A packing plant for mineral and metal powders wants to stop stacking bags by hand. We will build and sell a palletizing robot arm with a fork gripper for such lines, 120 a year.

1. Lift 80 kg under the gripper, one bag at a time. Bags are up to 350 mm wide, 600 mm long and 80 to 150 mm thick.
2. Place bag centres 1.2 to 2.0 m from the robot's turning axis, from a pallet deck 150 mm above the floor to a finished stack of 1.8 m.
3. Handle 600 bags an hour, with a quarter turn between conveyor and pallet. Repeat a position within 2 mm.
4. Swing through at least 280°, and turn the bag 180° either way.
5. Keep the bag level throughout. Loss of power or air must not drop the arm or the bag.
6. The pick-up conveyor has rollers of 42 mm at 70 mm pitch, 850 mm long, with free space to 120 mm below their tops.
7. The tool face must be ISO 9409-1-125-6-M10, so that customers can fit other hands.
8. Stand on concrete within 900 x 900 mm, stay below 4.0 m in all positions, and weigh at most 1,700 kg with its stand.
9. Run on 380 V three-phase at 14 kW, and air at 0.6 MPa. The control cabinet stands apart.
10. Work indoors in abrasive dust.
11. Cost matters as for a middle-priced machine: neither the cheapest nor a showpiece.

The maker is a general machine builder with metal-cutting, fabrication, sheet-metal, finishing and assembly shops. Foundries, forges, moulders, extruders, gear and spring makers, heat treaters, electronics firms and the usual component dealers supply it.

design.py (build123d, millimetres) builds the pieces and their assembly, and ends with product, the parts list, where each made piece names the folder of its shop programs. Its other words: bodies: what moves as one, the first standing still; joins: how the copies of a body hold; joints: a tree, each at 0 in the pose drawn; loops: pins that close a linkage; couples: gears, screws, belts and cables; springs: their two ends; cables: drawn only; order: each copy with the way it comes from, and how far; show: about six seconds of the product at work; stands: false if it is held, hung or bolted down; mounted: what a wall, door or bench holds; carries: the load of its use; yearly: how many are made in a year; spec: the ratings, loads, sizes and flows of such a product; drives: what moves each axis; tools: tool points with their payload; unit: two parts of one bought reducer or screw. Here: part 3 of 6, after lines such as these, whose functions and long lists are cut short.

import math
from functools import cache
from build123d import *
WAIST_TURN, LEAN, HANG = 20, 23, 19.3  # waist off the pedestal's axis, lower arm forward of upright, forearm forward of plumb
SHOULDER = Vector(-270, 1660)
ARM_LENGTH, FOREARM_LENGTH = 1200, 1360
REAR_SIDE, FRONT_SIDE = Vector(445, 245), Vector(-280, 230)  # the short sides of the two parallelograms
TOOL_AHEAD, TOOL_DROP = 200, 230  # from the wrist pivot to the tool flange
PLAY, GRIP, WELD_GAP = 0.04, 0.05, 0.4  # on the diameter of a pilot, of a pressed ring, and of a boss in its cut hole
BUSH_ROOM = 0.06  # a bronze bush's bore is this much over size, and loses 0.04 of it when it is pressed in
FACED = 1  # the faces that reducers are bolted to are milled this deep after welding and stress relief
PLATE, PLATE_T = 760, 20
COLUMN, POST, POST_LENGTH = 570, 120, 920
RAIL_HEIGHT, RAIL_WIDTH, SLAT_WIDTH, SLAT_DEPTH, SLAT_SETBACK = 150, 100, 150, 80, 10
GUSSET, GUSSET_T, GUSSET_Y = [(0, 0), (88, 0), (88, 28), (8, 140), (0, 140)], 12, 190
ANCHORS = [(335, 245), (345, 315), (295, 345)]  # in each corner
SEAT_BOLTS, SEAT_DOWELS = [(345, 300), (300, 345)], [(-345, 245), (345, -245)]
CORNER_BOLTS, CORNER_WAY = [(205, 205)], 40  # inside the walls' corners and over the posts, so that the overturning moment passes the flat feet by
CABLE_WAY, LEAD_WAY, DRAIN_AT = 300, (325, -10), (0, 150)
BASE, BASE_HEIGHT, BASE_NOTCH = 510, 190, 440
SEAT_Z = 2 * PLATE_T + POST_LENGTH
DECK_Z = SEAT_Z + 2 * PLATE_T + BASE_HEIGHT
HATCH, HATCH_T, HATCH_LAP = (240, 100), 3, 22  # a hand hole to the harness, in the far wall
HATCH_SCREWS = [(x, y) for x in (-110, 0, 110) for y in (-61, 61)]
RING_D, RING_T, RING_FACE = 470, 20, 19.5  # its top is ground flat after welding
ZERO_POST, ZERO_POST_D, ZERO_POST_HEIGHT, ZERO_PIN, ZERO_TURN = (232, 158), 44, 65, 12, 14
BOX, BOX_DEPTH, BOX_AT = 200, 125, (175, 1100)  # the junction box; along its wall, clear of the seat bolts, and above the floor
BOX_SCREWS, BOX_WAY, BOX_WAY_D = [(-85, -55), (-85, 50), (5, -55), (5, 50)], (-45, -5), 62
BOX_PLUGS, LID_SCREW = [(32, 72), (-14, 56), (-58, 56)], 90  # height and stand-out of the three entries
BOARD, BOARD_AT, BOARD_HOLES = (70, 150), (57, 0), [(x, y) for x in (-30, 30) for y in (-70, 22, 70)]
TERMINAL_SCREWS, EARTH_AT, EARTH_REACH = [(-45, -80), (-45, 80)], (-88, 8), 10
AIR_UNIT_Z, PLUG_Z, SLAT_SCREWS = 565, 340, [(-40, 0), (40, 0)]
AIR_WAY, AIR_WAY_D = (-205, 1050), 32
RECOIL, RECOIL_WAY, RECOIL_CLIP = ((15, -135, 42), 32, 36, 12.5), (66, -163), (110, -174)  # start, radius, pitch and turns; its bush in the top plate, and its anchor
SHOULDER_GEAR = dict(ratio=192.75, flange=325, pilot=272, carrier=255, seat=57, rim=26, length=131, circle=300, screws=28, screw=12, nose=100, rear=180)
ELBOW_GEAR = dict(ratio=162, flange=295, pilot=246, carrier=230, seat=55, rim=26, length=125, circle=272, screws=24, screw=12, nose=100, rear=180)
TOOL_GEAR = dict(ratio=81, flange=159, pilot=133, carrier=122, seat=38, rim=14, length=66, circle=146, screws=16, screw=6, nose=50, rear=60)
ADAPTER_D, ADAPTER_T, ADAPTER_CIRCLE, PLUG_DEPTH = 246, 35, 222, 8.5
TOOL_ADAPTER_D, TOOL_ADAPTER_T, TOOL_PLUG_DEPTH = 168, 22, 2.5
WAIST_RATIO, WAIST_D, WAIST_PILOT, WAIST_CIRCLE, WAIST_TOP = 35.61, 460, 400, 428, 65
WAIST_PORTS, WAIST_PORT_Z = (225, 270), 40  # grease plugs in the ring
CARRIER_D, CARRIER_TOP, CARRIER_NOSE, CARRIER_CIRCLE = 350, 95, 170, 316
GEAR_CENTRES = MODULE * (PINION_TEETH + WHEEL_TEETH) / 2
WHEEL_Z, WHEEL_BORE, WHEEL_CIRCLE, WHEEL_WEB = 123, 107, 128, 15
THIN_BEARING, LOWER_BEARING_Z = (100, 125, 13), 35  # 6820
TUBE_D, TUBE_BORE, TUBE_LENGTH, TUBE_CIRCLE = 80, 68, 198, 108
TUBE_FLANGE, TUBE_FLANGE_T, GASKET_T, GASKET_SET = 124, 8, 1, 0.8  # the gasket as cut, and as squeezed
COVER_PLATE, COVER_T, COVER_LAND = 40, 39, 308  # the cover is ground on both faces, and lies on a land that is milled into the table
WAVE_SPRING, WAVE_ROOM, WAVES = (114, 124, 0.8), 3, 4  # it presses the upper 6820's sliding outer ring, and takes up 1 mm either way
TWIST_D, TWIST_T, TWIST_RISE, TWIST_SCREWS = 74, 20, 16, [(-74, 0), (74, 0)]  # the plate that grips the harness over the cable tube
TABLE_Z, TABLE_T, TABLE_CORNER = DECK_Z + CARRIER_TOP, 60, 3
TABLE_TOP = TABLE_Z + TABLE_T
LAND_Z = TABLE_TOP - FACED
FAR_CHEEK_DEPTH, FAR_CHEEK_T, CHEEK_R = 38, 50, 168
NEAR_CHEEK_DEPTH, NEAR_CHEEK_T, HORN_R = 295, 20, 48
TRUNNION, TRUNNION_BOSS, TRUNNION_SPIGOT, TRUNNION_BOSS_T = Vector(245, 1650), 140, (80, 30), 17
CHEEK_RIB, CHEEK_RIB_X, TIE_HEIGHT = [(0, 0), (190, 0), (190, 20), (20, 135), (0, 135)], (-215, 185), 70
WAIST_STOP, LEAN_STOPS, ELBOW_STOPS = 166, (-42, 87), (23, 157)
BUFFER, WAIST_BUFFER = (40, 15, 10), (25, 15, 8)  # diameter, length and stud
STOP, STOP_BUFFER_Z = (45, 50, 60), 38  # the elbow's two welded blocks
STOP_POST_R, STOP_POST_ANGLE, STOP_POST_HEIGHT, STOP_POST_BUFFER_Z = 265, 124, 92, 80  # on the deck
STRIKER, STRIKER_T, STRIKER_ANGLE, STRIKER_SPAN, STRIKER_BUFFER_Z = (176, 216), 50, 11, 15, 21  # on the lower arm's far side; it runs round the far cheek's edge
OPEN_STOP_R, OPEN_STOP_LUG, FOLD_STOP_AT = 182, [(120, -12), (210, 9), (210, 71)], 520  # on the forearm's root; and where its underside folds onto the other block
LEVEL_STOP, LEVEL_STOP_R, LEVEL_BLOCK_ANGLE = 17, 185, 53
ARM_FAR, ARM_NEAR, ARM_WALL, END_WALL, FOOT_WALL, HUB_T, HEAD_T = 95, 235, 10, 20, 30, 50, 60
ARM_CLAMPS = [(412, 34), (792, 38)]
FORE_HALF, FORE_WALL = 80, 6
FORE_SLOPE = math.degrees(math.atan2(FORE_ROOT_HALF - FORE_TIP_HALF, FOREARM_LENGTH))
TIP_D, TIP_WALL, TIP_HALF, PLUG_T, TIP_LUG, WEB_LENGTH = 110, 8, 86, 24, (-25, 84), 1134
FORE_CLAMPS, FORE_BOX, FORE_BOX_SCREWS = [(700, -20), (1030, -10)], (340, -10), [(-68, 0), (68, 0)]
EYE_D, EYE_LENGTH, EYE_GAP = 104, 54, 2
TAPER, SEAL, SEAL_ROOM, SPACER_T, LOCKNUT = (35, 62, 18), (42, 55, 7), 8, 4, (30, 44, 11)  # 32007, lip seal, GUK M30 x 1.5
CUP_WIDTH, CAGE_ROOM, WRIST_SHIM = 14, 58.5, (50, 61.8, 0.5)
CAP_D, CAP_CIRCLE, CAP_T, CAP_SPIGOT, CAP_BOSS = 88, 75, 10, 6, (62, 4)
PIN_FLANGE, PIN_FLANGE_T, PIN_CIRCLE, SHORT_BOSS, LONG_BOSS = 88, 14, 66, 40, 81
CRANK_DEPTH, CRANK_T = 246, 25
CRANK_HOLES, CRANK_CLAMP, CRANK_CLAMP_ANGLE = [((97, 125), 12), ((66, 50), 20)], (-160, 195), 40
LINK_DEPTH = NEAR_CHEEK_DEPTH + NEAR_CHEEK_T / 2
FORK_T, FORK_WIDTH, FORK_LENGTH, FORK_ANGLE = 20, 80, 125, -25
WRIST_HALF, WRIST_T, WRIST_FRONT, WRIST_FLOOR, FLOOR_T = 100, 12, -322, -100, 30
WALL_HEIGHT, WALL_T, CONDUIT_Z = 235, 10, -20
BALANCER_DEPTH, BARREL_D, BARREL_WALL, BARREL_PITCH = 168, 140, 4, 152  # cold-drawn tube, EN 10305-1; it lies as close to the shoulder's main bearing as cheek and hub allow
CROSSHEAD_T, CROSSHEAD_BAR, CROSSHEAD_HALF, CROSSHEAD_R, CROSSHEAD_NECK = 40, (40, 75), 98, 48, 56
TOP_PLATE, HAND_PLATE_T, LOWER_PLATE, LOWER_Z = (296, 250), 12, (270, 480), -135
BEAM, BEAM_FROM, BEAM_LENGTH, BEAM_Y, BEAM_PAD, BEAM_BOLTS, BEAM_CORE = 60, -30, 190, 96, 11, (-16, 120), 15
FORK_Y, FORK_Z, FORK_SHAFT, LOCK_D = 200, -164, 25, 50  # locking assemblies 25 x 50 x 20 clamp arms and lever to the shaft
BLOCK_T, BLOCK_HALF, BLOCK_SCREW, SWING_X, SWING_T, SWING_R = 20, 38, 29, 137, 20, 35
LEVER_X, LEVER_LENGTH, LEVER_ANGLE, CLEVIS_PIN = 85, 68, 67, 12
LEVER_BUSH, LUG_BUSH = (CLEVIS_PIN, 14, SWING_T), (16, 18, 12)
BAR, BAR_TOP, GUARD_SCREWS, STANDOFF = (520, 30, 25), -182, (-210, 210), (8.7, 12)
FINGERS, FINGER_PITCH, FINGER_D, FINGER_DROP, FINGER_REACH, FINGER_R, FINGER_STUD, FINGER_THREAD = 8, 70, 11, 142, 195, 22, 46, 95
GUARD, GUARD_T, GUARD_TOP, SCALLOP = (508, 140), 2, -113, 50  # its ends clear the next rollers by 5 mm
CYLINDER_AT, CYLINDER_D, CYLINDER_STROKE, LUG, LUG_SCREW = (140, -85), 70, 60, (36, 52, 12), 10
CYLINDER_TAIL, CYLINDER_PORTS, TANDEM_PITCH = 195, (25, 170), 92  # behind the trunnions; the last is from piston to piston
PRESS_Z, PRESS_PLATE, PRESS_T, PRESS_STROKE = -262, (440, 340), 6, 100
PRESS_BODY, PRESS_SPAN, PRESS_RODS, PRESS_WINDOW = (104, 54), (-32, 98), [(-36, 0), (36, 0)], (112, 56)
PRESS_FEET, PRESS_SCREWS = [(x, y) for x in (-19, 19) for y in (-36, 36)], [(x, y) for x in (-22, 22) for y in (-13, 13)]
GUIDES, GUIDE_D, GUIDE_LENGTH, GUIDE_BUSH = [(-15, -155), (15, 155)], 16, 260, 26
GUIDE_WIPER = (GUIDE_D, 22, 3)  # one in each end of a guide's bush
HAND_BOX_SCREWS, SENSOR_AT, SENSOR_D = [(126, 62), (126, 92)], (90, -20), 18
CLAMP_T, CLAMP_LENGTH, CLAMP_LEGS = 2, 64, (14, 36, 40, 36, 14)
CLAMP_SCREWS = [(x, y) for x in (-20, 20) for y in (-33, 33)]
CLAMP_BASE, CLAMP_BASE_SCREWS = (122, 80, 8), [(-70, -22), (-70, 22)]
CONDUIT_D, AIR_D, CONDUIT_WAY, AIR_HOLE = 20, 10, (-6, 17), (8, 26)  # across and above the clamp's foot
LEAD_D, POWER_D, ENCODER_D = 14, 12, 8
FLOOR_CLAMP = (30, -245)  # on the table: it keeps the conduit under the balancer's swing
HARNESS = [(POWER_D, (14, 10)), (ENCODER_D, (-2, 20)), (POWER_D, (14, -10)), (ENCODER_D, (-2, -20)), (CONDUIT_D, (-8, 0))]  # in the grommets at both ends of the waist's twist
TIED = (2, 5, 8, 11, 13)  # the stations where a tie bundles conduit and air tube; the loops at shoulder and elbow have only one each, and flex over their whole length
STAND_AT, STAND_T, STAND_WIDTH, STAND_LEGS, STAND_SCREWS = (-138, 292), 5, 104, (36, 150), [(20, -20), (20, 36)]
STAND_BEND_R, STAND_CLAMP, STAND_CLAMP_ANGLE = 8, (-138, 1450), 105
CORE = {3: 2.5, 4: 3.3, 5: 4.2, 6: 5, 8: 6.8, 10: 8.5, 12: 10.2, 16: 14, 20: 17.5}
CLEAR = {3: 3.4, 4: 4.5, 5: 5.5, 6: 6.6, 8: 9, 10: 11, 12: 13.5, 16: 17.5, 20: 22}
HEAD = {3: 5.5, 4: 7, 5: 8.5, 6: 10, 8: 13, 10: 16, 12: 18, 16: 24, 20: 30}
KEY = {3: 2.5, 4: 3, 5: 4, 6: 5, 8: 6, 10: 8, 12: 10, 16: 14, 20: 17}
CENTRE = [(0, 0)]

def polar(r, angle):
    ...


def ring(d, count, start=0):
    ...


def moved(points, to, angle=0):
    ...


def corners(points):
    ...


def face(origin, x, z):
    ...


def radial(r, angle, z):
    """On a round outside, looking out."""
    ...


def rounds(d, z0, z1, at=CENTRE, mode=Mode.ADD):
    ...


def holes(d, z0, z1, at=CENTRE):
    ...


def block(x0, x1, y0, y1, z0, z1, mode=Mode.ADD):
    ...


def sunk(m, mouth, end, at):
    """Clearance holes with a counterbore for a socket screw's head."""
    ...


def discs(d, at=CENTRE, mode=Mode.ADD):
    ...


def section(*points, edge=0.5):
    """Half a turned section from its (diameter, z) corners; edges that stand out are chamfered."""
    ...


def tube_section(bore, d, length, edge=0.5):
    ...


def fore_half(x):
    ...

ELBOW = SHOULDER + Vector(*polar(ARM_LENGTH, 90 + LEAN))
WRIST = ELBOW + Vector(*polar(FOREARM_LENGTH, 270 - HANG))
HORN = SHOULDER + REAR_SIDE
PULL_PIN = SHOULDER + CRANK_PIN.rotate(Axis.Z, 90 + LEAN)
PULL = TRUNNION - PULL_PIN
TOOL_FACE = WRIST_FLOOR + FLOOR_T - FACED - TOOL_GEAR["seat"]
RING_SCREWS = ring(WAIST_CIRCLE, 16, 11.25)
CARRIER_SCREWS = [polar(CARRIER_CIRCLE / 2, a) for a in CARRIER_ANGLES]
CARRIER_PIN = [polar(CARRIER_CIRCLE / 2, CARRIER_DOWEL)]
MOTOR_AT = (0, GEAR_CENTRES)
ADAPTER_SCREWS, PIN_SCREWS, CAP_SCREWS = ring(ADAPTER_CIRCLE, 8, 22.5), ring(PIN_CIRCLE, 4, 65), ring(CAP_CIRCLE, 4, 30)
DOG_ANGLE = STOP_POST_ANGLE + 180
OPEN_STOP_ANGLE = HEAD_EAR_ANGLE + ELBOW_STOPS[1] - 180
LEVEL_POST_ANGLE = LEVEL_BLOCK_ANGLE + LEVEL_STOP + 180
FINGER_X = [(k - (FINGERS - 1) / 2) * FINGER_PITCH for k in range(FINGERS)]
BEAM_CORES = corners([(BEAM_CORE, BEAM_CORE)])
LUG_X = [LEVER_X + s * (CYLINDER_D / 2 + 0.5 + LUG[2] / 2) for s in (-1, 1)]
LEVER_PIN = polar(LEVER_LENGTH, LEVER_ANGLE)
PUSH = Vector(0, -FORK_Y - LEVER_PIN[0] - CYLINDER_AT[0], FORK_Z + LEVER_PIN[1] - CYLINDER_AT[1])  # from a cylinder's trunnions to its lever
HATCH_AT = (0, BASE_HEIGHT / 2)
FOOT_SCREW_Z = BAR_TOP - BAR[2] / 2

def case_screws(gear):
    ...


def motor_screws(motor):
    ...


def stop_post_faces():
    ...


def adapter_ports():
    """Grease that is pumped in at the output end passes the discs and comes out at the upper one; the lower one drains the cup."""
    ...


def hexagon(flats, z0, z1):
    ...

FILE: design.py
@cache
def o_ring(bore, cord):
    with BuildPart() as seal:
        Torus((bore + cord) / 2, cord / 2)
    return seal.part


@cache
def lip_seal(bore, d, width):
    with BuildPart() as seal:
        revolve(section((bore, 0), (d, 0), (d, width), (d - 3, width), (d - 3, 2), (bore + 4, 2), (bore + 4, width - 1), (bore, width - 1), edge=0), Axis.Z)
    return seal.part


@cache
def ball_ring(bore, d, width, outer, grip=0):
    """One ring of a deep-groove, spherical plain or spherical roller bearing."""
    part = {47: 32, 55: 46, 72: 54}[d]
    with BuildPart() as race:
        revolve(tube_section(part + 0.1, d + grip, width, 0.3) if outer else tube_section(bore, part, width, 0.3), Axis.Z)
    return race.part


@cache
def thin_ring(outer):
    bore, d, width = THIN_BEARING
    play = 0.1 * outer
    raceway = [(110 + play, width), (110 + play, width - 3 + play), (118 + play, width - 5 + play), (118 + play, 5 - play), (110 + play, 3 - play), (110 + play, 0)]
    with BuildPart() as race:
        revolve(section((d if outer else bore, 0), (d if outer else bore, width), *raceway, edge=0.3), Axis.Z)
    return race.part


def make_wave_spring():
    (bore, d, t), steps = WAVE_SPRING, 6 * WAVES
    swing = (WAVE_ROOM + 0.2 - t) / 2
    cuts = [Rot(0, 0, 360 * k / steps) * face(((bore + d) / 4, 0, WAVE_ROOM / 2 + swing * math.cos(2 * math.pi * WAVES * k / steps)), (1, 0, 0), (0, -1, 0)) for k in range(steps)]
    with BuildPart() as spring:
        for pair in zip(cuts, cuts[1:] + cuts[:1]):
            with BuildSketch(*pair):
                Rectangle((d - bore) / 2, t)
            loft(ruled=True)
    return spring.part


@cache
def make_bearing_cone():
    bore, _, width = TAPER
    with BuildPart() as cone:
        revolve(section((bore, 0), (45, 0), (45, 1), (50.4, 1), (57.3, 14), (57.3, 16), (48, width), (bore, width), edge=0.4), Axis.Z)
    return cone.part


@cache
def make_bearing_cup():
    with BuildPart() as cup:
        revolve(section((50, 0), (TAPER[1], 0), (TAPER[1], CUP_WIDTH), (57.4, CUP_WIDTH), edge=0.6), Axis.Z)
    return cup.part


def make_locknut():
    """Its nylon insert holds the bearings' setting; an axial socket reaches its slots in the eye's bore."""
    m, d, height = LOCKNUT
    with BuildPart() as guk:
        revolve(section((m, 0), (d, 0), (d, height - 3.5), (d - 6, height - 3.5), (d - 6, height), (m, height)), Axis.Z)
        with PolarLocations(d / 2, 4):
            Box(4, 5, 2 * height, mode=Mode.SUBTRACT)
    return guk.part

def make_locking_assembly():
    """Nine screws draw its cones together, which squeeze it onto the shaft and into the hub."""
    heads = ring((FORK_SHAFT + LOCK_D) / 2, 9)
    with BuildPart() as lock:
        revolve(tube_section(FORK_SHAFT - PLAY / 2, LOCK_D + PLAY / 2, SWING_T), Axis.Z)
        rounds(HEAD[6], SWING_T, SWING_T + 6, heads)
        with BuildSketch(Plane.XY.offset(SWING_T + 6)):
            with Locations(*heads):
                RegularPolygon(KEY[6] / 2, 6, major_radius=False)
        extrude(amount=-3.3, mode=Mode.SUBTRACT)
    return lock.part


def make_grease_nipple():
    """DIN 71412 A, M6."""
    with BuildPart() as nipple:
        hexagon(7, 0, 3)
        revolve(section((0, -5.5), (6, -5.5), (6, 3), (4.6, 4), (4.6, 6), (6.5, 8), (4.5, 10.5), (0, 10.5), edge=0), Axis.Z)
    return nipple.part


def make_blanking_plug():
    with BuildPart() as plug:
        revolve(section((0, 0), (CORNER_WAY - 3, 0), (CORNER_WAY - 3, -9), (CORNER_WAY + 0.2, -9), (CORNER_WAY + 0.2, 0), (CORNER_WAY + 5, 0), (CORNER_WAY + 5, 2), (0, 2)), Axis.Z)
    return plug.part


def plug_place(motor, encoder):
    """Where a motor's power or encoder cable enters its angled plug, from the tail."""
    tail = motor["stator"] + motor["brake"]
    return (0.3 * motor["frame"] + 12, 0, -tail - motor["encoder"]) if encoder else (motor["frame"] / 2 + 16, 0, 8 - motor["stator"])


def stator(motor):
    """A servo motor's frame and winding; its face lies on z = 0, its shaft points along +z."""
    frame, length, notch = motor["frame"], motor["stator"], motor["circle"] / 2 ** 1.5 - 1.3 * motor["screw"]
    x, _, z = plug_place(motor, False)
    with BuildPart() as housing:
        with BuildSketch():
            RectangleRounded(frame, frame, frame / 10)
        extrude(amount=-length)
        for a, b in corners([(1, 1)]):
            block(a * notch, a * frame, b * notch, b * frame, -motor["flange"], -length, Mode.SUBTRACT)
        rounds(motor["pilot"] - PLAY, 0, 3)
        holes(CLEAR[motor["screw"]], 0, -motor["flange"], motor_screws(motor))
        holes(0.6 * frame, -25, 15 - length)
        holes(motor["shaft"] + 7.1, 3, -length)
        block(frame / 2, x, -14, 14, z + 16, z + 44)
        rounds(28, z, z + 44, [(x, 0)])
    return housing.part


def rotor(motor):
    shaft, out, (width, height, length) = motor["shaft"], motor["out"], motor["key"]
    core, tail = 0.6 * motor["frame"] - 1, motor["stator"] + motor["brake"] + 15
    with BuildPart() as spindle:
        revolve(section((0, out), (shaft, out), (shaft, 4), (shaft + 7, 4), (shaft + 7, -25.1), (core, -25.1), (core, 15.1 - motor["stator"]), (shaft + 7, 15.1 - motor["stator"]), (shaft + 7, -motor["stator"]), (20, -motor["stator"]), (20, -tail), (0, -tail)), Axis.Z)
        with BuildSketch(Plane.YZ.offset(shaft / 2)):
            with Locations((0, out - 5 - length / 2)):
                SlotOverall(length, width, rotation=90)
        extrude(amount=-0.6 * height, mode=Mode.SUBTRACT)
        holes(motor["end"], out, out - 24)
    return spindle.part


def brake(motor):
    """Spring-applied, released by 24 V."""
    front = -motor["stator"]
    with BuildPart() as housing:
        revolve(section((50, front), (0.86 * motor["frame"], front), (0.86 * motor["frame"], front - motor["brake"]), (21, front - motor["brake"]), (21, front - 6), (50, front - 6), edge=2), Axis.Z)
    return housing.part


def encoder(motor):
    """Multi-turn, absolute."""
    front = -motor["stator"] - motor["brake"]
    x, _, z = plug_place(motor, True)
    with BuildPart() as cap:
        revolve(section((21, front), (0.6 * motor["frame"], front), (0.6 * motor["frame"], z), (0, z), (0, front - 17), (21, front - 17), edge=3), Axis.Z)
        block(x - 16, x, -9, 9, z + 10, z + 28)
        rounds(20, z, z + 28, [(x, 0)])
    return cap.part


def reducer_case(gear):
    """A solid cycloidal reducer's case, with ring pins and the main bearings' outer races; the output face lies on z = 0."""
    pilot, front, back, end, bore = gear["pilot"] - PLAY, -gear["seat"], -gear["seat"] - gear["rim"], -gear["length"], gear["carrier"] + 0.1
    wall, large = (20, True) if gear["screw"] > 8 else (5, False)
    with BuildPart() as case:
        revolve(section((bore, -6), (pilot, -6), (pilot, front), (gear["flange"], front), (gear["flange"], back), (pilot, back), (pilot, end), (gear["rear"], end), (gear["rear"], end + wall), (bore, end + wall),
                        (bore, 0.65 * end), (bore - 16, 0.6 * end), (bore - 16, 0.4 * end), (bore, 0.35 * end)), Axis.Z)
        holes(CLEAR[gear["screw"]], front, back, case_screws(gear))
        if large:
            holes(10, end, end + 18, ADAPTER_SCREWS)
            holes(gear["rear"] + 4.8, end + 2.5, end + 6.5)  # O-ring groove
        else:
            revolve(section((pilot - 3.2, end + 4), (pilot + 1, end + 4), (pilot + 1, end + 6.8), (pilot - 3.2, end + 6.8), edge=0), Axis.Z, mode=Mode.SUBTRACT)
    return case.part


def reducer_carrier(gear, screws, pin, port=None):
    """Its carrier, with crankshafts, spur gears and both discs."""
    d, end, large = gear["carrier"], -gear["length"], gear["screw"] > 8
    back, nose = end + (20.1 if large else 5.1), gear["nose"] - PLAY
    room = [(60, back), (60, end + 42), (38, end + 42), (38, end + 84), (0, end + 84)] if large else [(38, back), (38, end + 36), (22, end + 36), (22, end + 56), (0, end + 56)]
    with BuildPart() as carrier:
        revolve(section((0, 7), (nose, 7), (nose, 0), (d, 0), (d, 0.35 * end + 0.05), (d - 16, 0.4 * end + 0.05), (d - 16, 0.6 * end - 0.05), (d, 0.65 * end - 0.05), (d, back), *room), Axis.Z)
        holes(12 if large else 8, 0, -28 if large else -16, screws)
        holes(12 if large else 8, 0, -15 if large else -10, pin)
        if port:  # its grease way opens between the discs
            holes(CORE[10], 0, end / 2 - 6, [polar(*port)])
            with Locations(radial(0, port[1], end / 2)):
                holes(CORE[10], 0, d / 2)
        else:
            holes(10, 7, end + 56)  # the tool reducer's lowest point, where it is filled and drained
    return carrier.part


def input_gear(motor):
    """The reducer's pinion, keyed on the motor's shaft; z as for the motor."""
    shaft, out, (width, height, _) = motor["shaft"], motor["out"], motor["key"]
    hub, stem, tip = (55, 36, out + 40) if shaft > 30 else (35, 20, out + 18)
    with BuildPart() as pinion:
        revolve(section((shaft, 4), (hub, 4), (hub, out + 6), (stem, out + 6), (stem, tip), (CLEAR[motor["end"]], tip), (CLEAR[motor["end"]], out + 0.5), (shaft, out + 0.5)), Axis.Z)
        block(0, shaft / 2 + 0.4 * height + 0.2, -width / 2, width / 2, 4, out, Mode.SUBTRACT)
    return pinion.part


def make_waist_case():
    """The bright ring; z runs from the deck."""
    pilot, bore = WAIST_PILOT - 0.2, CARRIER_D + 0.1
    with BuildPart() as case:
        revolve(section((bore, 5), (pilot, 5), (pilot, 10), (pilot - 4.8, 10), (pilot - 4.8, 14), (pilot, 14), (pilot, RING_FACE), (WAIST_D, RING_FACE), (WAIST_D, WAIST_TOP), (bore, WAIST_TOP), (bore, 56), (bore - 20, 50), (bore - 20, 26), (bore, 20), edge=0.8), Axis.Z)
        sunk(12, WAIST_TOP, RING_FACE, RING_SCREWS)
        with Locations(*[radial(WAIST_D / 2, angle, WAIST_PORT_Z) for angle in WAIST_PORTS]):
            holes(10, 0, -14)
            holes(CORE[10], 0, (bore - WAIST_D) / 2 - 11)
    return case.part


def make_waist_carrier():
    nose, top, outside = CARRIER_NOSE - PLAY, CARRIER_TOP + FACED, THIN_BEARING[1]
    with BuildPart() as carrier:
        revolve(section((150, 8), (CARRIER_D, 8), (CARRIER_D, 19.9), (CARRIER_D - 20, 25.9), (CARRIER_D - 20, 50.1), (CARRIER_D, 56.1), (CARRIER_D, top), (nose, top), (nose, top + 3), (nose - 4.8, top + 3), (nose - 4.8, top + 7), (nose, top + 7), (nose, top + 10),
                        (outside, top + 10), (outside, LOWER_BEARING_Z), (114, LOWER_BEARING_Z), (114, 20), (150, 20), edge=0.8), Axis.Z)
        holes(12, top, top - 28, CARRIER_SCREWS)
        holes(12, top, top - 15, CARRIER_PIN)
    return carrier.part


def make_waist_input():
    """The hollow centre shaft, whose teeth drive the reducer's spur gears."""
    (journal, _, width), low, high = THIN_BEARING, LOWER_BEARING_Z, CARRIER_TOP + TABLE_T
    with BuildPart() as shaft:
        revolve(section((86, low), (journal, low), (journal, low + width), (107, low + width), (107, 56), (122, 56), (122, WHEEL_Z - 13), (150, WHEEL_Z - 13), (150, WHEEL_Z), (WHEEL_BORE - PLAY, WHEEL_Z), (WHEEL_BORE - PLAY, high), (journal, high), (journal, high + width), (86, high + width)), Axis.Z)
        holes(8, WHEEL_Z, WHEEL_Z - 12, ring(WHEEL_CIRCLE, 6))
    return shaft.part


@cache
def buffer(d, length, stud):
    with BuildPart() as pad:
        revolve(section((0, -12), (stud, -12), (stud, 0), (d, 0), (d, length - 2), (d - 3, length), (0, length), edge=0), Axis.Z)
    return pad.part


def make_junction_box():
    """Its back lies on z = 0; x runs along the wall, y up."""
    half = BOX / 2
    with BuildPart() as box:
        with BuildSketch():
            RectangleRounded(BOX, BOX, 4)
        extrude(amount=BOX_DEPTH)
        block(2 - half, half - 2, 2 - half, half - 2, 2, BOX_DEPTH, Mode.SUBTRACT)
        for a, b in corners([(1, 1)]):
            block(a * (LID_SCREW - 6), a * (half - 2), b * (LID_SCREW - 6), b * (half - 2), BOX_DEPTH - 12, BOX_DEPTH)
        holes(4, BOX_DEPTH, BOX_DEPTH - 12, corners([(LID_SCREW, LID_SCREW)]))
        for m, at in ((3, moved(BOARD_HOLES, BOARD_AT)), (4, TERMINAL_SCREWS)):
            rounds(2 * m + 1, 2, 12, at)
            holes(m, 12, 3, at)
        holes(CLEAR[6], 0, 2, [*BOX_SCREWS, EARTH_AT])
        holes(BOX_WAY_D, 0, 2, [BOX_WAY])
        with Locations(face((-half, 0, 0), (0, 1, 0), (1, 0, 0))):
            rounds(28, 2, 8, BOX_PLUGS)
            holes(20, 0, 8, BOX_PLUGS)
    return box.part


def make_box_lid():
    with BuildPart() as lid:
        with BuildSketch():
            RectangleRounded(BOX + 6, BOX + 6, 6)
        extrude(amount=14)
        block(16 - BOX / 2, BOX / 2 - 16, 16 - BOX / 2, BOX / 2 - 16, 0, 12, Mode.SUBTRACT)
        holes(CLEAR[4], 0, 14, corners([(LID_SCREW, LID_SCREW)]))
    return lid.part


def make_terminal_bridge():
    with BuildPart() as terminals:
        block(-12, 12, -86, 86, 0, 4)
        block(-12, 12, -73, 73, 0, 38)
        block(-12, 12, -68, 68, 0, 34, Mode.SUBTRACT)
        block(-26, 26, -70, 70, 34, 78)
        for y in range(-60, 61, 10):
            block(-26, 26, y - 0.5, y + 0.5, 72, 78, Mode.SUBTRACT)
        holes(CLEAR[4], 0, 4, [(0, y) for _, y in TERMINAL_SCREWS])
    return terminals.part


def make_cable_gland():
    with BuildPart() as gland:
        hexagon(24, 0, 5)
        revolve(section((0, -8), (20, -8), (20, 5), (25, 5), (25, 20), (18, 28), (0, 28), edge=0), Axis.Z)
        holes(LEAD_D, -8, 28)
    return gland.part


def make_wall_grommet():
    """Slit, so that it goes round the five cables; it grips them in the base's wall and in the twist plate."""
    with BuildPart() as grommet:
        revolve(section((0, -PLATE_T - 4), (BOX_WAY_D, -PLATE_T - 4), (BOX_WAY_D + 5, -PLATE_T), (BOX_WAY_D + 0.6, -PLATE_T), (BOX_WAY_D + 0.6, 2), (BOX_WAY_D + 8, 2), (BOX_WAY_D + 8, 5), (0, 5), edge=0), Axis.Z)
        for d, at in HARNESS:
            holes(d, -PLATE_T - 4, 5, [at])
    return grommet.part


@cache
def edge_bush(bore):
    with BuildPart() as bush:
        revolve(section((bore - 5, -9), (bore + 0.1, -9), (bore + 0.1, 0), (bore + 11, 0), (bore + 11, 3), (bore - 5, 3), edge=1.2), Axis.Z)
    return bush.part


def make_air_bush():
    """It lines the whole of a 20 mm plate, and is bell-mouthed at both ends, so that the air tube runs through it at any angle."""
    outside, mouth = AIR_WAY_D / 2 + 0.05, AIR_WAY_D / 2 - 1
    with BuildPart() as bush:
        with BuildSketch(Plane.XZ):
            with BuildLine():
                ThreePointArc((mouth, 3), (AIR_D / 2 + 2, (3 - PLATE_T) / 2), (mouth, -PLATE_T))
                Polyline((mouth, -PLATE_T), (outside - 0.5, -PLATE_T), (outside, 1 - PLATE_T), (outside, 0), (outside + 3, 0), (outside + 3, 3), (mouth, 3))
            make_face()
        revolve(axis=Axis.Z)
    return bush.part


def make_air_clip():
    """It grips the tube along x, beside its screw."""
    with BuildPart() as clip:
        block(-8, 8, -7, 14, 0, 2)
        with Locations(face((0, 14, AIR_D / 2 + 2), (0, 1, 0), (1, 0, 0))):
            rounds(AIR_D + 3.6, -8, 8)
            holes(AIR_D - 0.4, -8, 8)
        holes(CLEAR[6], 0, 2)
    return clip.part


def make_earth_lug():
    with BuildPart() as lug:
        with BuildSketch():
            with Locations((0, EARTH_REACH / 2)):
                SlotCenterToCenter(EARTH_REACH, 12, rotation=90)
        extrude(amount=1)
        rounds(7, 0, 14, [(0, EARTH_REACH)])
        holes(CLEAR[6], 0, 1)
    return lug.part


def make_air_unit():
    """Filter-regulator and shut-off valve on their bracket; z stands out from the slat, y up."""
    with BuildPart() as unit:
        block(-52, 52, -14, 14, 0, 3)
        block(-28, 28, -62, 66, 0, 50)
        with Locations(face((0, 0, 28), (0, 1, 0), (-1, 0, 0))):
            rounds(48, 28, 140, [(-34, 0)])
            rounds(34, 140, 148, [(-34, 0)])
            rounds(42, 28, 125, [(40, 0)])
            rounds(24, 125, 136, [(40, 0)])
        rounds(16, 50, 56, [(0, -40)])
        rounds(34, 56, 72, [(0, -40)])
        with Locations(face((0, 0, 28), (1, 0, 0), (0, 1, 0))):
            rounds(20, -78, 84)
            holes(AIR_D, 70, 84)
        holes(CLEAR[6], 0, 3, SLAT_SCREWS)
    return unit.part


def make_cabinet_plug():
    with BuildPart() as plug:
        block(-52, 52, -14, 14, 0, 3)
        with BuildSketch():
            RectangleRounded(58, 110, 8)
        extrude(amount=36)
        holes(CLEAR[6], 0, 3, SLAT_SCREWS)
    return plug.part


def make_clamp_insert():
    """Wider than the clamp, which squeezes it onto the conduit and the tube."""
    with BuildPart() as insert:
        with BuildSketch(Plane.YZ):
            with Locations((0, 21)):
                RectangleRounded(44.6, 42, 3)
            discs(CONDUIT_D, [CONDUIT_WAY], Mode.SUBTRACT)
            discs(AIR_D, [AIR_HOLE], Mode.SUBTRACT)
        extrude(amount=CLAMP_LENGTH / 2 - 12, both=True)
    return insert.part


def make_cable_tie():
    """Round the conduit and the air tube; x runs along them."""
    with BuildPart() as tie:
        for grow, mode in ((2.2, Mode.ADD), (-0.4, Mode.SUBTRACT)):
            big, small, apart = (CONDUIT_D + grow) / 2, (AIR_D + grow) / 2, math.hypot(*AIR_OFFSET)
            angle, lean = math.degrees(math.atan2(AIR_OFFSET[1], AIR_OFFSET[0])), math.degrees(math.acos((big - small) / apart))
            with BuildSketch(Plane.YZ):
                Circle(big)
                discs(2 * small, [AIR_OFFSET])
                Polygon(*[polar(big, angle + s * lean) for s in (1, -1)], *moved([polar(small, angle + s * lean) for s in (-1, 1)], AIR_OFFSET), align=None)
            extrude(amount=3.8, both=True, mode=mode)
        block(-5, 5, -CONDUIT_D / 2 - 6, -CONDUIT_D / 2 - 1, -3, 3)
    return tie.part


def make_forearm_box():
    with BuildPart() as box:
        block(-76, 76, -14, 14, 0, 4)
        with BuildSketch():
            RectangleRounded(116, 90, 8)
        extrude(amount=60)
        holes(CLEAR[5], 0, 4, FORE_BOX_SCREWS)
    return box.part


def make_conduit_elbow():
    with BuildPart() as elbow:
        rounds(20, -9, 0)
        rounds(26, 0, 28)
        with Locations(face((0, 0, 15), (1, 0, 0), (0, 1, 0))):
            rounds(24, 0, 36)
        holes(16, -9, 20)
    return elbow.part


def make_cylinder_barrel():
    """Two chambers of bore 63 in tandem; its trunnions lie along x, its rod leaves along +z.
    A sprung pin locks the rod where the fork is shut, and a check valve on the shutting port keeps the air in, until the opening port gets air."""
    tail = -CYLINDER_TAIL
    with BuildPart() as barrel:
        revolve(section((16.1, 18), (CYLINDER_D, 18), (CYLINDER_D, tail), (34, tail), (34, tail - 4), (0, tail - 4), (0, -TANDEM_PITCH), (16.1, -TANDEM_PITCH), edge=1.5), Axis.Z)
        for front in (5, 5 - TANDEM_PITCH):
            holes(63, front, front - 20 - CYLINDER_STROKE)
        holes(9, tail, tail + 5, ring(52, 4, 45))
        for way in (-1, 1):
            with Locations(face((0, 0, 0), (0, 1, 0), (way, 0, 0))):
                rounds(LUG_BUSH[0] - PLAY, 33, CYLINDER_D / 2 + LUG[2])
        with Locations(radial(0, 55, 4)):  # the end lock
            rounds(22, 33, 54)
        with Locations(face((0, 0, 0), (1, 0, 0), (0, 1, 0))):  # flow valves on the ports
            rounds(16, 33, 58, [(0, port) for port in CYLINDER_PORTS])
    return barrel.part


def make_cylinder_rod():
    eye = PUSH.length
    with BuildPart() as rod:
        for front in (5, 5 - TANDEM_PITCH):
            rounds(62.9, front - 20, front)
        rounds(16, -TANDEM_PITCH, eye - 40)
        block(-20, 20, -11, 11, eye - 46, eye + 13)
        block(-SWING_T / 2 - 0.3, SWING_T / 2 + 0.3, -11, 11, eye - 28, eye + 13, Mode.SUBTRACT)
        with Locations(face((0, 0, eye), (0, 1, 0), (1, 0, 0))):
            holes(CLEVIS_PIN, 0, 20)
            holes(10, -20, 0)
    return rod.part


def make_clevis_screw():
    with BuildPart() as pin:
        revolve(section((0, -41), (10, -41), (10, -30.3), (CLEVIS_PIN - PLAY, -30.3), (CLEVIS_PIN - PLAY, 0), (18, 0), (18, 9), (0, 9)), Axis.Z)
        with BuildSketch(Plane.XY.offset(9)):
            RegularPolygon(3, 6, major_radius=False)
        extrude(amount=-5, mode=Mode.SUBTRACT)
    return pin.part


def make_press_cylinder():
    """Its foot lies on z = 0, and its nose reaches through the lower plate."""
    low, high = PRESS_SPAN
    with BuildPart() as body:
        with BuildSketch(Plane.XY.offset(low)):
            SlotOverall(*PRESS_BODY)
        extrude(amount=high - low)
        block(-27, 27, -44, 44, 0, 10)
        holes(16.1, low, high, PRESS_RODS)
        holes(16.1, low, low + 12)
        holes(40, low + 12, low + 26 + PRESS_STROKE)
        holes(CLEAR[6], 0, 10, PRESS_FEET)
    return body.part


def make_press_slide():
    foot, (low, high) = PRESS_Z - LOWER_Z - HAND_PLATE_T, PRESS_SPAN
    piston = low + 12 + PRESS_STROKE
    with BuildPart() as slide:
        block(-52, 52, -21, 21, foot, foot + 14)
        rounds(16, foot, high, PRESS_RODS)
        rounds(16, foot, piston)
        rounds(39.9, piston, piston + 14)
        holes(6, foot, foot + 14, PRESS_SCREWS)
    return slide.part


def make_guide_bush():
    bore, (_, room, t) = GUIDE_D + PLAY + BUSH_ROOM, GUIDE_WIPER
    with BuildPart() as bush:
        revolve(section((bore, t - 22), (room, t - 22), (room, -22), (GUIDE_BUSH + GRIP, -22), (GUIDE_BUSH + GRIP, 0), (32, 0), (32, 12), (room, 12), (room, 12 - t), (bore, 12 - t)), Axis.Z)
    return bush.part


def make_valve_block():
    """One valve works both forks, the other the press; on the beam's end, z along the beam, y up."""
    with BuildPart() as valves:
        block(-30, 30, -30, 30, 0, 6)
        block(-8, 8, -30, 26, 6, 100)
        block(-34, -8, -6, 6, 6, 20)
        block(-36, -8, -8, 8, 20, 96)
        block(-36, 30, -34, -24, 14, 100)
        block(-36, 8, 22, 34, 34, 84)
        with Locations(face((0, 0, 0), (0, 0, 1), (-1, 0, 0))):
            rounds(14, 36, 48, [(40, 0), (66, 0)])
        holes(CLEAR[6], 0, 6, BEAM_CORES)
    return valves.part


def make_hand_box():
    with BuildPart() as box:
        block(116, 152, 52, 102, 0, 4)
        with BuildSketch(Plane.XY.offset(-72)):
            with Locations((181, 82)):
                RectangleRounded(62, 80, 5)
        extrude(amount=100)
        rounds(16, 28, 40, [(181, 82)])
        holes(CLEAR[5], 0, 4, HAND_BOX_SCREWS)
    return box.part


def make_bag_sensor():
    with BuildPart() as sensor:
        rounds(SENSOR_D, -PRESS_T, 42)
        rounds(24, 0, 4)
    return sensor.part


# ================================================================ Frames
FLIP, HALF_TURN = Rot(180, 0, 0), Rot(0, 0, 180)
SIDE = Location(Plane.XZ)
STAND = Rot(0, 0, -WAIST_TURN)
QUARTERS = [STAND * Rot(0, 0, 90 * k) for k in range(4)]
DECK, TURNED, LAND = STAND * Pos(0, 0, DECK_Z), Pos(0, 0, DECK_Z), Pos(0, 0, LAND_Z)
UPPER_BEARING, TWIST_PLATE = Pos(0, 0, TABLE_TOP), LAND * Pos(0, 0, COVER_T + TWIST_RISE)
TWIST_GROMMET = TWIST_PLATE * Pos(0, 0, TWIST_T - 2) * Rot(0, 0, 90)
CHEEK_TIE = face((CHEEK_RIB_X[1], -NEAR_CHEEK_DEPTH, TABLE_TOP), (0, 1, 0), (1, 0, 0))
WALL = face((BASE / 2 - PLATE_T, 0, SEAT_Z + PLATE_T), (0, 1, 0), (1, 0, 0))
HATCH_SEAT = QUARTERS[1] * WALL * Pos(*HATCH_AT, PLATE_T)
JUNCTION = STAND * face((BASE / 2, *BOX_AT), (0, 1, 0), (1, 0, 0))
ENTRIES = JUNCTION * face((-BOX / 2, 0, 0), (0, 1, 0), (1, 0, 0))
AIR_UNIT, CABINET_PLUG = (STAND * face((COLUMN / 2 - SLAT_SETBACK, 0, z), (0, 1, 0), (1, 0, 0)) for z in (AIR_UNIT_Z, PLUG_Z))
AT_SHOULDER, AT_ELBOW, AT_WRIST, AT_HORN, AT_TRUNNION = (SIDE * Pos(at) for at in (SHOULDER, ELBOW, WRIST, HORN, TRUNNION))
ARM, LINK = AT_SHOULDER * Rot(0, 0, 90 + LEAN), AT_HORN * Rot(0, 0, 90 + LEAN)
FORE, ROD = AT_ELBOW * Rot(0, 0, 270 - HANG), AT_ELBOW * Pos(FRONT_SIDE) * Rot(0, 0, 270 - HANG)
TIP = FORE * Pos(FOREARM_LENGTH, 0, 0)
TOOL = Pos(WRIST.X - TOOL_AHEAD, 0, WRIST.Y)
HAND = TOOL * Pos(0, 0, -TOOL_DROP) * STAND
# The reducers' output faces, on the side of the case and on the side of the carrier, and the motors' faces.
J2, J2_OUT = AT_SHOULDER * Pos(0, 0, ARM_FAR + FACED), ARM * Pos(0, 0, ARM_FAR + FACED)
J3, J3_OUT = FORE * Pos(0, 0, ARM_FAR + FACED), ARM * Pos(ARM_LENGTH, 0, ARM_FAR + FACED)
HUB, ARM_HEAD = ARM * Pos(0, 0, ARM_FAR), ARM * Pos(ARM_LENGTH, 0, ARM_FAR)
J4, J4_OUT = TOOL * Pos(0, 0, TOOL_FACE) * Rot(0, 0, 90) * FLIP, TOOL * Pos(0, 0, TOOL_FACE) * STAND * FLIP
M1 = LAND * Pos(*MOTOR_AT, COVER_T) * Rot(0, 0, 90) * FLIP
M1_CASE = M1 * Rot(0, 0, 90)
M2, M3 = (at * Pos(0, 0, -gear["length"] - ADAPTER_T) for at, gear in ((J2, SHOULDER_GEAR), (J3, ELBOW_GEAR)))
M4 = J4 * Pos(0, 0, -TOOL_GEAR["length"] - TOOL_ADAPTER_T)
WHEEL = TURNED * Rot(0, 0, 90)
PINION = WHEEL * Pos(GEAR_CENTRES, 0, WHEEL_Z)
# The pivot pins' flanges: at the elbow, on the crank's rear and front arms, on the wrist's horn.
ELBOW_PIN = ARM_HEAD * Pos(0, 0, HEAD_T)
REAR_PIN = AT_ELBOW * Pos(REAR_SIDE) * Pos(0, 0, LINK_DEPTH - EYE_LENGTH / 2 - EYE_GAP - SHORT_BOSS)
HORN_PIN = AT_WRIST * Pos(FRONT_SIDE) * Pos(0, 0, WRIST_HALF)
ROD_DEPTH = WRIST_HALF + LONG_BOSS + EYE_GAP + EYE_LENGTH / 2
FRONT_PIN = AT_ELBOW * Pos(FRONT_SIDE) * Pos(0, 0, ROD_DEPTH + EYE_LENGTH / 2 + EYE_GAP + SHORT_BOSS) * FLIP
ELBOW_EYE, HORN_EYE = (at * Pos(0, 0, LONG_BOSS + EYE_GAP) for at in (ELBOW_PIN, HORN_PIN))
REAR_EYE, FRONT_EYE = (at * Pos(0, 0, SHORT_BOSS + EYE_GAP) for at in (REAR_PIN, FRONT_PIN))
WRIST_BOSSES = [AT_WRIST * way * Pos(0, 0, TIP_HALF + EYE_GAP) for way in (Pos(), FLIP)]
TIP_PLUGS = [TIP * way * Pos(0, 0, TIP_HALF - PLUG_T) for way in (Pos(), FLIP)]
FORK = LINK * Pos(0, 0, LINK_DEPTH) * Rot(0, 0, FORK_ANGLE)
PULL_ANGLE = math.degrees(math.atan2(PULL.Y, PULL.X))
BALANCER = AT_TRUNNION * Pos(0, 0, BALANCER_DEPTH) * Rot(0, 0, PULL_ANGLE) * Rot(0, 90, 0)
CROSSHEAD = SIDE * Pos(PULL_PIN) * Pos(0, 0, BALANCER_DEPTH - CROSSHEAD_T / 2) * Rot(0, 0, PULL_ANGLE)
TRUNNIONS = [AT_TRUNNION * Pos(0, 0, NEAR_CHEEK_DEPTH + NEAR_CHEEK_T + TRUNNION_BOSS_T), AT_TRUNNION * Pos(0, 0, FAR_CHEEK_DEPTH) * FLIP]
CLAMP_STAND = face((STAND_AT[0], -STAND_AT[1], TABLE_TOP), (0, 1, 0), (0, 0, 1))
TABLE_CLAMP = SIDE * Pos(*STAND_CLAMP, STAND_AT[1] - STAND_LEGS[0] - STAND_BEND_R) * Rot(0, 0, STAND_CLAMP_ANGLE)
FLOOR_CLAMP_SEAT = Pos(*FLOOR_CLAMP, TABLE_TOP) * HALF_TURN
ARM_CLAMP_BASES = [ARM * Pos(*at, ARM_NEAR) for at in ARM_CLAMPS]
ARM_CLAMP_SEATS = [at * Pos(0, 0, CLAMP_BASE[2]) for at in ARM_CLAMP_BASES]
CRANK_CLAMP_SEAT = AT_ELBOW * Pos(*CRANK_CLAMP, CRANK_DEPTH + CRANK_T) * Rot(0, 0, CRANK_CLAMP_ANGLE)
FORE_CLAMP_SEATS = [FORE * Pos(*at, -FORE_HALF) * FLIP for at in FORE_CLAMPS]
FOREARM_BOX = FORE * Pos(*FORE_BOX, -FORE_HALF) * FLIP
WRIST_WALL = TOOL * face((WRIST_FRONT + TOOL_AHEAD + WALL_T, 0, WRIST_FLOOR + FLOOR_T), (0, -1, 0), (-1, 0, 0))
CONDUIT_ELBOW = WRIST_WALL * Pos(-72, CONDUIT_Z - WRIST_FLOOR - FLOOR_T, WALL_T)
HALVES = [HAND, HAND * HALF_TURN]  # the gripper's far half is its near half turned round
FORKS = [half * face((0, -FORK_Y, FORK_Z), (0, -1, 0), (-1, 0, 0)) for half in HALVES]
BLOCKS = [fork * way * Pos(0, 0, LOWER_PLATE[0] / 2 - BLOCK_T) for fork in FORKS for way in (Pos(), Rot(0, 180, 0))]
CYLINDERS = [half * face((LEVER_X, *CYLINDER_AT), (1, 0, 0), PUSH) for half in HALVES]
BEAMS = [half * face((BEAM_FROM, -BEAM_Y, -HAND_PLATE_T - BEAM_PAD - BEAM / 2), (0, 1, 0), (1, 0, 0)) for half in HALVES]
BEAM_ENDS = [BEAMS[0] * FLIP, BEAMS[1] * FLIP, BEAMS[1] * Pos(0, 0, BEAM_LENGTH), BEAMS[0] * Pos(0, 0, BEAM_LENGTH)]
LOWER_TOP = LOWER_Z + HAND_PLATE_T
CYLINDER_LUGS = [half * face((x - LUG[2] / 2, *CYLINDER_AT), (0, 1, 0), (1, 0, 0)) for half in HALVES for x in LUG_X]
# The end stops: the waist's post and dog, the shoulder's striker, the blocks that the elbow opens and folds against, and the pair between forearm and crank.
STOP_POST = DECK * Rot(0, 0, STOP_POST_ANGLE) * Pos(STOP_POST_R, 0, 0)
WAIST_DOG = Pos(0, 0, TABLE_Z) * Rot(0, 0, DOG_ANGLE) * FLIP
SHOULDER_STRIKER = ARM * Pos(0, 0, ARM_FAR - STRIKER_T) * Rot(0, 0, STRIKER_ANGLE)
OPEN_STOP = FORE * Rot(0, 0, OPEN_STOP_ANGLE) * Pos(OPEN_STOP_R, 0, FORE_HALF)
LEVEL_POST = FORE * Rot(0, 0, LEVEL_POST_ANGLE) * Pos(LEVEL_STOP_R, 0, FORE_HALF)
CRANK_STOP = AT_ELBOW * Rot(0, 0, LEVEL_BLOCK_ANGLE) * Pos(LEVEL_STOP_R, 0, CRANK_DEPTH) * FLIP
FOLD_STOP = ARM_HEAD * Rot(0, 0, 180 - ELBOW_STOPS[0]) * Pos(FOLD_STOP_AT, fore_half(FOLD_STOP_AT), 0) * Rot(0, 0, -FORE_SLOPE) * Rot(0, 180, 0)


def spots(frames, points=CENTRE, z=0, turn=Pos()):
    return [frame * Pos(x, y, z) * turn for frame in (frames if isinstance(frames, list) else [frames]) for x, y in points]


def back_to_back(eye):
    return [eye * Pos(0, 0, SEAL_ROOM + TAPER[2]) * FLIP, eye * Pos(0, 0, SEAL_ROOM + TAPER[2] + SPACER_T)]


def pin_kit(pin, eye):
    """What stays with a pivot pin."""
    return {"Pin screw": spots(pin, PIN_SCREWS, 9 - PIN_FLANGE_T, FLIP), "Bearing cone": back_to_back(eye), "Locknut": [eye * Pos(0, 0, SEAL_ROOM + 2 * TAPER[2] + SPACER_T)]}


def eye_kit(eye):
    """What stays with a pivot eye."""
    return {"Eye": [eye], "Pivot seal": [eye], "Bearing cup": back_to_back(eye), "Bearing spacer": [eye * Pos(0, 0, SEAL_ROOM + TAPER[2])],
            "Pivot cap": [eye * Pos(0, 0, EYE_LENGTH)], "Cap screw": spots(eye, CAP_SCREWS, EYE_LENGTH + CAP_T)}


def motor_kit(size, motor, at):
    return {f"{size} stator": [at], f"{size} brake": [at], f"{size} encoder": [at], f"{size} motor screw": spots(at, motor_screws(motor), -motor["flange"], FLIP)}


def rotor_kit(size, motor, at):
    _, height, length = motor["key"]
    return {f"{size} rotor": [at], f"{size} key": [at * Pos(motor["shaft"] / 2 - 0.6 * height, 0, motor["out"] - 5 - length / 2)]}

def input_kit(name, at, tip):
    """The screw that draws a reducer's pinion onto the motor's shaft; a bonded seal under its head keeps the grease from the motor."""
    return {f"{name} washer": [at * Pos(0, 0, tip)], f"{name} screw": [at * Pos(0, 0, tip + 1)]}


def adapter_kit(gear, at):
    rear = at * Pos(0, 0, -gear["length"])
    return {"Case screw": spots(at, case_screws(gear), -gear["seat"] - gear["rim"], FLIP), "Adapter ring": [rear * Pos(0, 0, 4.5)], "Motor adapter": [rear], "Input seal": [rear * Pos(0, 0, 8 - ADAPTER_T)],
            "Grease plug": [rear * at for at in adapter_ports()], "Adapter screw": spots(rear, ADAPTER_SCREWS, -ADAPTER_T, FLIP)}


def stop_kit(at, piece="Stop block", buffer_z=STOP_BUFFER_Z):
    return {piece: [at], "Buffer": [at * face((0, BUFFER[1], buffer_z), (1, 0, 0), (0, -1, 0))]}


def clamp_kit(seats):
    return {"Clamp insert": seats, "Cable clamp": [at * Rot(0, 0, 90) * Pos(-CLAMP_BASE[1] / 2, 0, 0) for at in seats], "Clamp screw": spots(seats, CLAMP_SCREWS, CLAMP_T)}


def fork_kit(fork):
    bar, lever = fork * face((0, BAR_TOP - BAR[2], 0), (0, 0, 1), (0, 1, 0)), fork * Pos(0, 0, -LEVER_X - SWING_T / 2)
    guard, ends, studs = fork * face((0, 0, 0), (0, 0, 1), (-1, 0, 0)), [fork, fork * Rot(0, 180, 0)], [(x, BAR[1] / 2) for x in FINGER_X]
    fixings = [(x, FOOT_SCREW_Z) for x in GUARD_SCREWS]
    return {"Fork shaft": [fork], "Lever": [lever], "Lever bush": spots(lever, [LEVER_PIN]), "Locking assembly": [lever, *spots(ends, z=SWING_X)],
            "Fork bearing inner": spots(ends, z=LOWER_PLATE[0] / 2 - 12), "Shim": spots(ends, z=LOWER_PLATE[0] / 2), "Swing arm": [fork * Pos(0, 0, z) for z in (SWING_X, -SWING_X - SWING_T)], "Finger bar": [bar],
            "Bar screw": [fork * face((BAR[1] + 18, FOOT_SCREW_Z, s * (SWING_X + SWING_T / 2)), (0, 1, 0), (1, 0, 0)) for s in (-1, 1)],
            "Side plate": [guard], "Side plate standoff": spots(guard, fixings, GUARD_T, FLIP), "Side plate screw": spots(guard, fixings, 7 - BAR[1], FLIP),
            "Finger": spots(bar, studs, BAR[2] + FINGER_STUD, Rot(0, 0, -90)), "Lower finger nut": spots(bar, studs, 0, FLIP), "Upper finger nut": spots(bar, studs, BAR[2])}


def merged(*kits):
    places = {}
    for kit in kits:
        for name, at in kit.items():
            places[name] = places.get(name, []) + at
    return places


def forearm_edge(x, side):
    """On the forearm's top (-1) or underside (1), z pointing in."""
    return FORE * Pos(x, side * fore_half(x), 0) * Rot(0, 0, -side * FORE_SLOPE) * face((0, 0, 0), (1, 0, 0), (0, -side, 0))


# ================================================================ The harness along the lower arm
def run(body, frame, *points):
    """Stations of a cable: points in the frame, or (point, direction) where something holds it straight."""
    held = [p if isinstance(p[0], tuple) else (p, None) for p in points]
    return [(body, (frame * Pos(*at)).position, heading and (frame * Pos(*heading)).position - frame.position) for at, heading in held]


def clamped(body, clamp, hole):
    return run(body, clamp, *[((x, *hole), (1, 0, 0)) for x in (-22, 22)])


def headed(stations):
    """Gives each free station the direction of the arc through it and its two neighbours."""
    arc = lambda a, b, c: ((b - a).normalized() * (c - b).length + (c - b).normalized() * (b - a).length).normalized()
    return [(body, at, arc(stations[k - 1][1], at, stations[k + 1][1]) if heading is None else heading) for k, (body, at, heading) in enumerate(stations)]


def across(station):
    """A frame on the conduit: x along it, z toward the near side."""
    _, at, heading = station
    return face(at, heading, Vector(0, -1, 0) + heading * heading.Y)


def beside(stations):
    """The air tube's stations beside the conduit's."""
    return [(station[0], (across(station) * Pos(0, *AIR_OFFSET)).position, station[2]) for station in stations]


AIR_OFFSET = (AIR_HOLE[0] - CONDUIT_WAY[0], AIR_HOLE[1] - CONDUIT_WAY[1])
# Across the elbow the harness bows out toward the near side, which is its slack for the whole lean
ARM_RUN = headed(clamped("turntable", TABLE_CLAMP, CONDUIT_WAY) + run("turntable", AT_SHOULDER, (46, -106, 265)) + run("lower arm", ARM, (14, 125, 265), (125, 115, 265), ((245, 70, 263), (0.98, -0.2, 0)))
    + clamped("lower arm", ARM_CLAMP_SEATS[0], CONDUIT_WAY) + run("lower arm", ARM, (591, 28, 260)) + clamped("lower arm", ARM_CLAMP_SEATS[1], CONDUIT_WAY) + run("lower arm", ARM, (860, 36, 264), (1000, 100, 385))
    + run("crank", AT_ELBOW, (-168, -42, 440), (-212, 96, 326)) + clamped("crank", CRANK_CLAMP_SEAT, CONDUIT_WAY))
WRIST_TIE = headed(run("wrist", AT_WRIST, ((-352, 262, -76), (-0.16, -0.98, 0.1))))
TIES = {body: [across(station) for station in (*[ARM_RUN[k] for k in TIED], *WRIST_TIE) if station[0] == body] for body in ("turntable", "lower arm", "crank", "wrist")}


# ================================================================ Where the copies of each piece sit, body by body
ON_GROUND = {
    "Floor plate": [STAND],
    "Post": [q * Pos((COLUMN - POST) / 2, (COLUMN - POST) / 2, PLATE_T) for q in QUARTERS],
    "Rail": [q * face(((COLUMN - RAIL_WIDTH) / 2, POST - COLUMN / 2, z), (1, 0, 0), (0, 1, 0)) for z in (PLATE_T + RAIL_HEIGHT / 2, PLATE_T + POST_LENGTH - RAIL_HEIGHT / 2) for q in QUARTERS],
    "Service slat": spots(QUARTERS[0], [((COLUMN - SLAT_DEPTH) / 2 - SLAT_SETBACK, 0)], PLATE_T + RAIL_HEIGHT),
    "Slat": spots(QUARTERS[1:], [((COLUMN - SLAT_DEPTH) / 2 - SLAT_SETBACK, 0)], PLATE_T + RAIL_HEIGHT),
    "Top plate": [STAND * Pos(0, 0, SEAT_Z - PLATE_T)],
    "Gusset": [q * face((COLUMN / 2, s * GUSSET_Y + up * GUSSET_T / 2, z), (1, 0, 0), (0, -up, 0)) for up, z in ((1, PLATE_T), (-1, SEAT_Z - PLATE_T)) for q in QUARTERS[::2] for s in (1, -1)],
    "Anchor washer": spots(STAND, corners(ANCHORS), PLATE_T),
    "Anchor": spots(STAND, corners(ANCHORS), PLATE_T + 3),
    "Seat dowel": spots(STAND, SEAT_DOWELS, SEAT_Z - 18),
    "Base plate": [STAND * Pos(0, 0, SEAT_Z)],
    "Rear wall": [QUARTERS[0] * WALL],
    "Far wall": [QUARTERS[1] * WALL],
    "Base wall": [q * WALL for q in QUARTERS[2:]],
    "Hatch": [HATCH_SEAT],
    "Hatch screw": spots(HATCH_SEAT, HATCH_SCREWS, HATCH_T),
    "Air bush": [STAND * face((BASE / 2, *AIR_WAY), (0, 1, 0), (1, 0, 0)), STAND * Pos(*RECOIL_WAY, SEAT_Z)],
    "Air clip": spots(STAND, [RECOIL_CLIP], PLATE_T),
    "Clip screw": spots(STAND, [RECOIL_CLIP], PLATE_T + 2),
    "Deck": [DECK * Pos(0, 0, -PLATE_T)],
    "Seat ring": [DECK],
    "Zero post": spots(DECK, [ZERO_POST]),
    "Stop post": [STOP_POST],
    "Waist buffer": [STOP_POST * at for at in stop_post_faces()],
    "Corner bolt": spots(STAND, corners(CORNER_BOLTS), SEAT_Z + PLATE_T),
    "Blanking plug": spots(DECK, corners(CORNER_BOLTS)),
    "Grease plug": [DECK * Pos(*DRAIN_AT, -PLATE_T) * FLIP, *[DECK * radial(WAIST_D / 2, angle, WAIST_PORT_Z) for angle in WAIST_PORTS]],
    "Seat washer": spots(STAND, corners(SEAT_BOLTS), SEAT_Z + PLATE_T),
    "Seat bolt": spots(STAND, corners(SEAT_BOLTS), SEAT_Z + PLATE_T + 3),
    "Seat nut": spots(STAND, corners(SEAT_BOLTS), SEAT_Z - PLATE_T, FLIP),
    "Cable tube": [DECK],
    "Tube gasket": [DECK],
    "Tube flange": [DECK * Pos(0, 0, GASKET_SET)],
    "Tube bush": [DECK * Pos(0, 0, -10) * FLIP, DECK * Pos(0, 0, TUBE_LENGTH), STAND * Pos(*LEAD_WAY, SEAT_Z)],
    "Tube screw": spots(DECK, ring(TUBE_CIRCLE, 4, 45), GASKET_SET + TUBE_FLANGE_T),
    "Waist case": [DECK],
    "Waist case ring": [DECK * Pos(0, 0, 12)],
    "Waist case screw": spots(DECK, RING_SCREWS, WAIST_TOP - 13),
    "Junction box": [JUNCTION],
    "Box screw": spots(JUNCTION, BOX_SCREWS, 2),
    "Earth lug": spots(JUNCTION, [EARTH_AT], 2),
    "Earth screw": spots(JUNCTION, [EARTH_AT], 3),
    "Wall grommet": spots(JUNCTION, [BOX_WAY]),
    "Service board": spots(JUNCTION, [BOARD_AT], 12),
    "Board screw": spots(JUNCTION, moved(BOARD_HOLES, BOARD_AT), 13.6),
    "Terminal bridge": spots(JUNCTION, [(TERMINAL_SCREWS[0][0], 0)], 12),
    "Terminal screw": spots(JUNCTION, TERMINAL_SCREWS, 16),
    "Cable gland": spots(ENTRIES, BOX_PLUGS, 0, FLIP),
    "Box lid": [JUNCTION * Pos(0, 0, BOX_DEPTH)],
    "Lid screw": spots(JUNCTION, corners([(LID_SCREW, LID_SCREW)]), BOX_DEPTH + 14),
    "Air unit": [AIR_UNIT],
    "Cabinet plug": [CABINET_PLUG],
    "Slat screw": spots([AIR_UNIT, CABINET_PLUG], SLAT_SCREWS, 3),
}
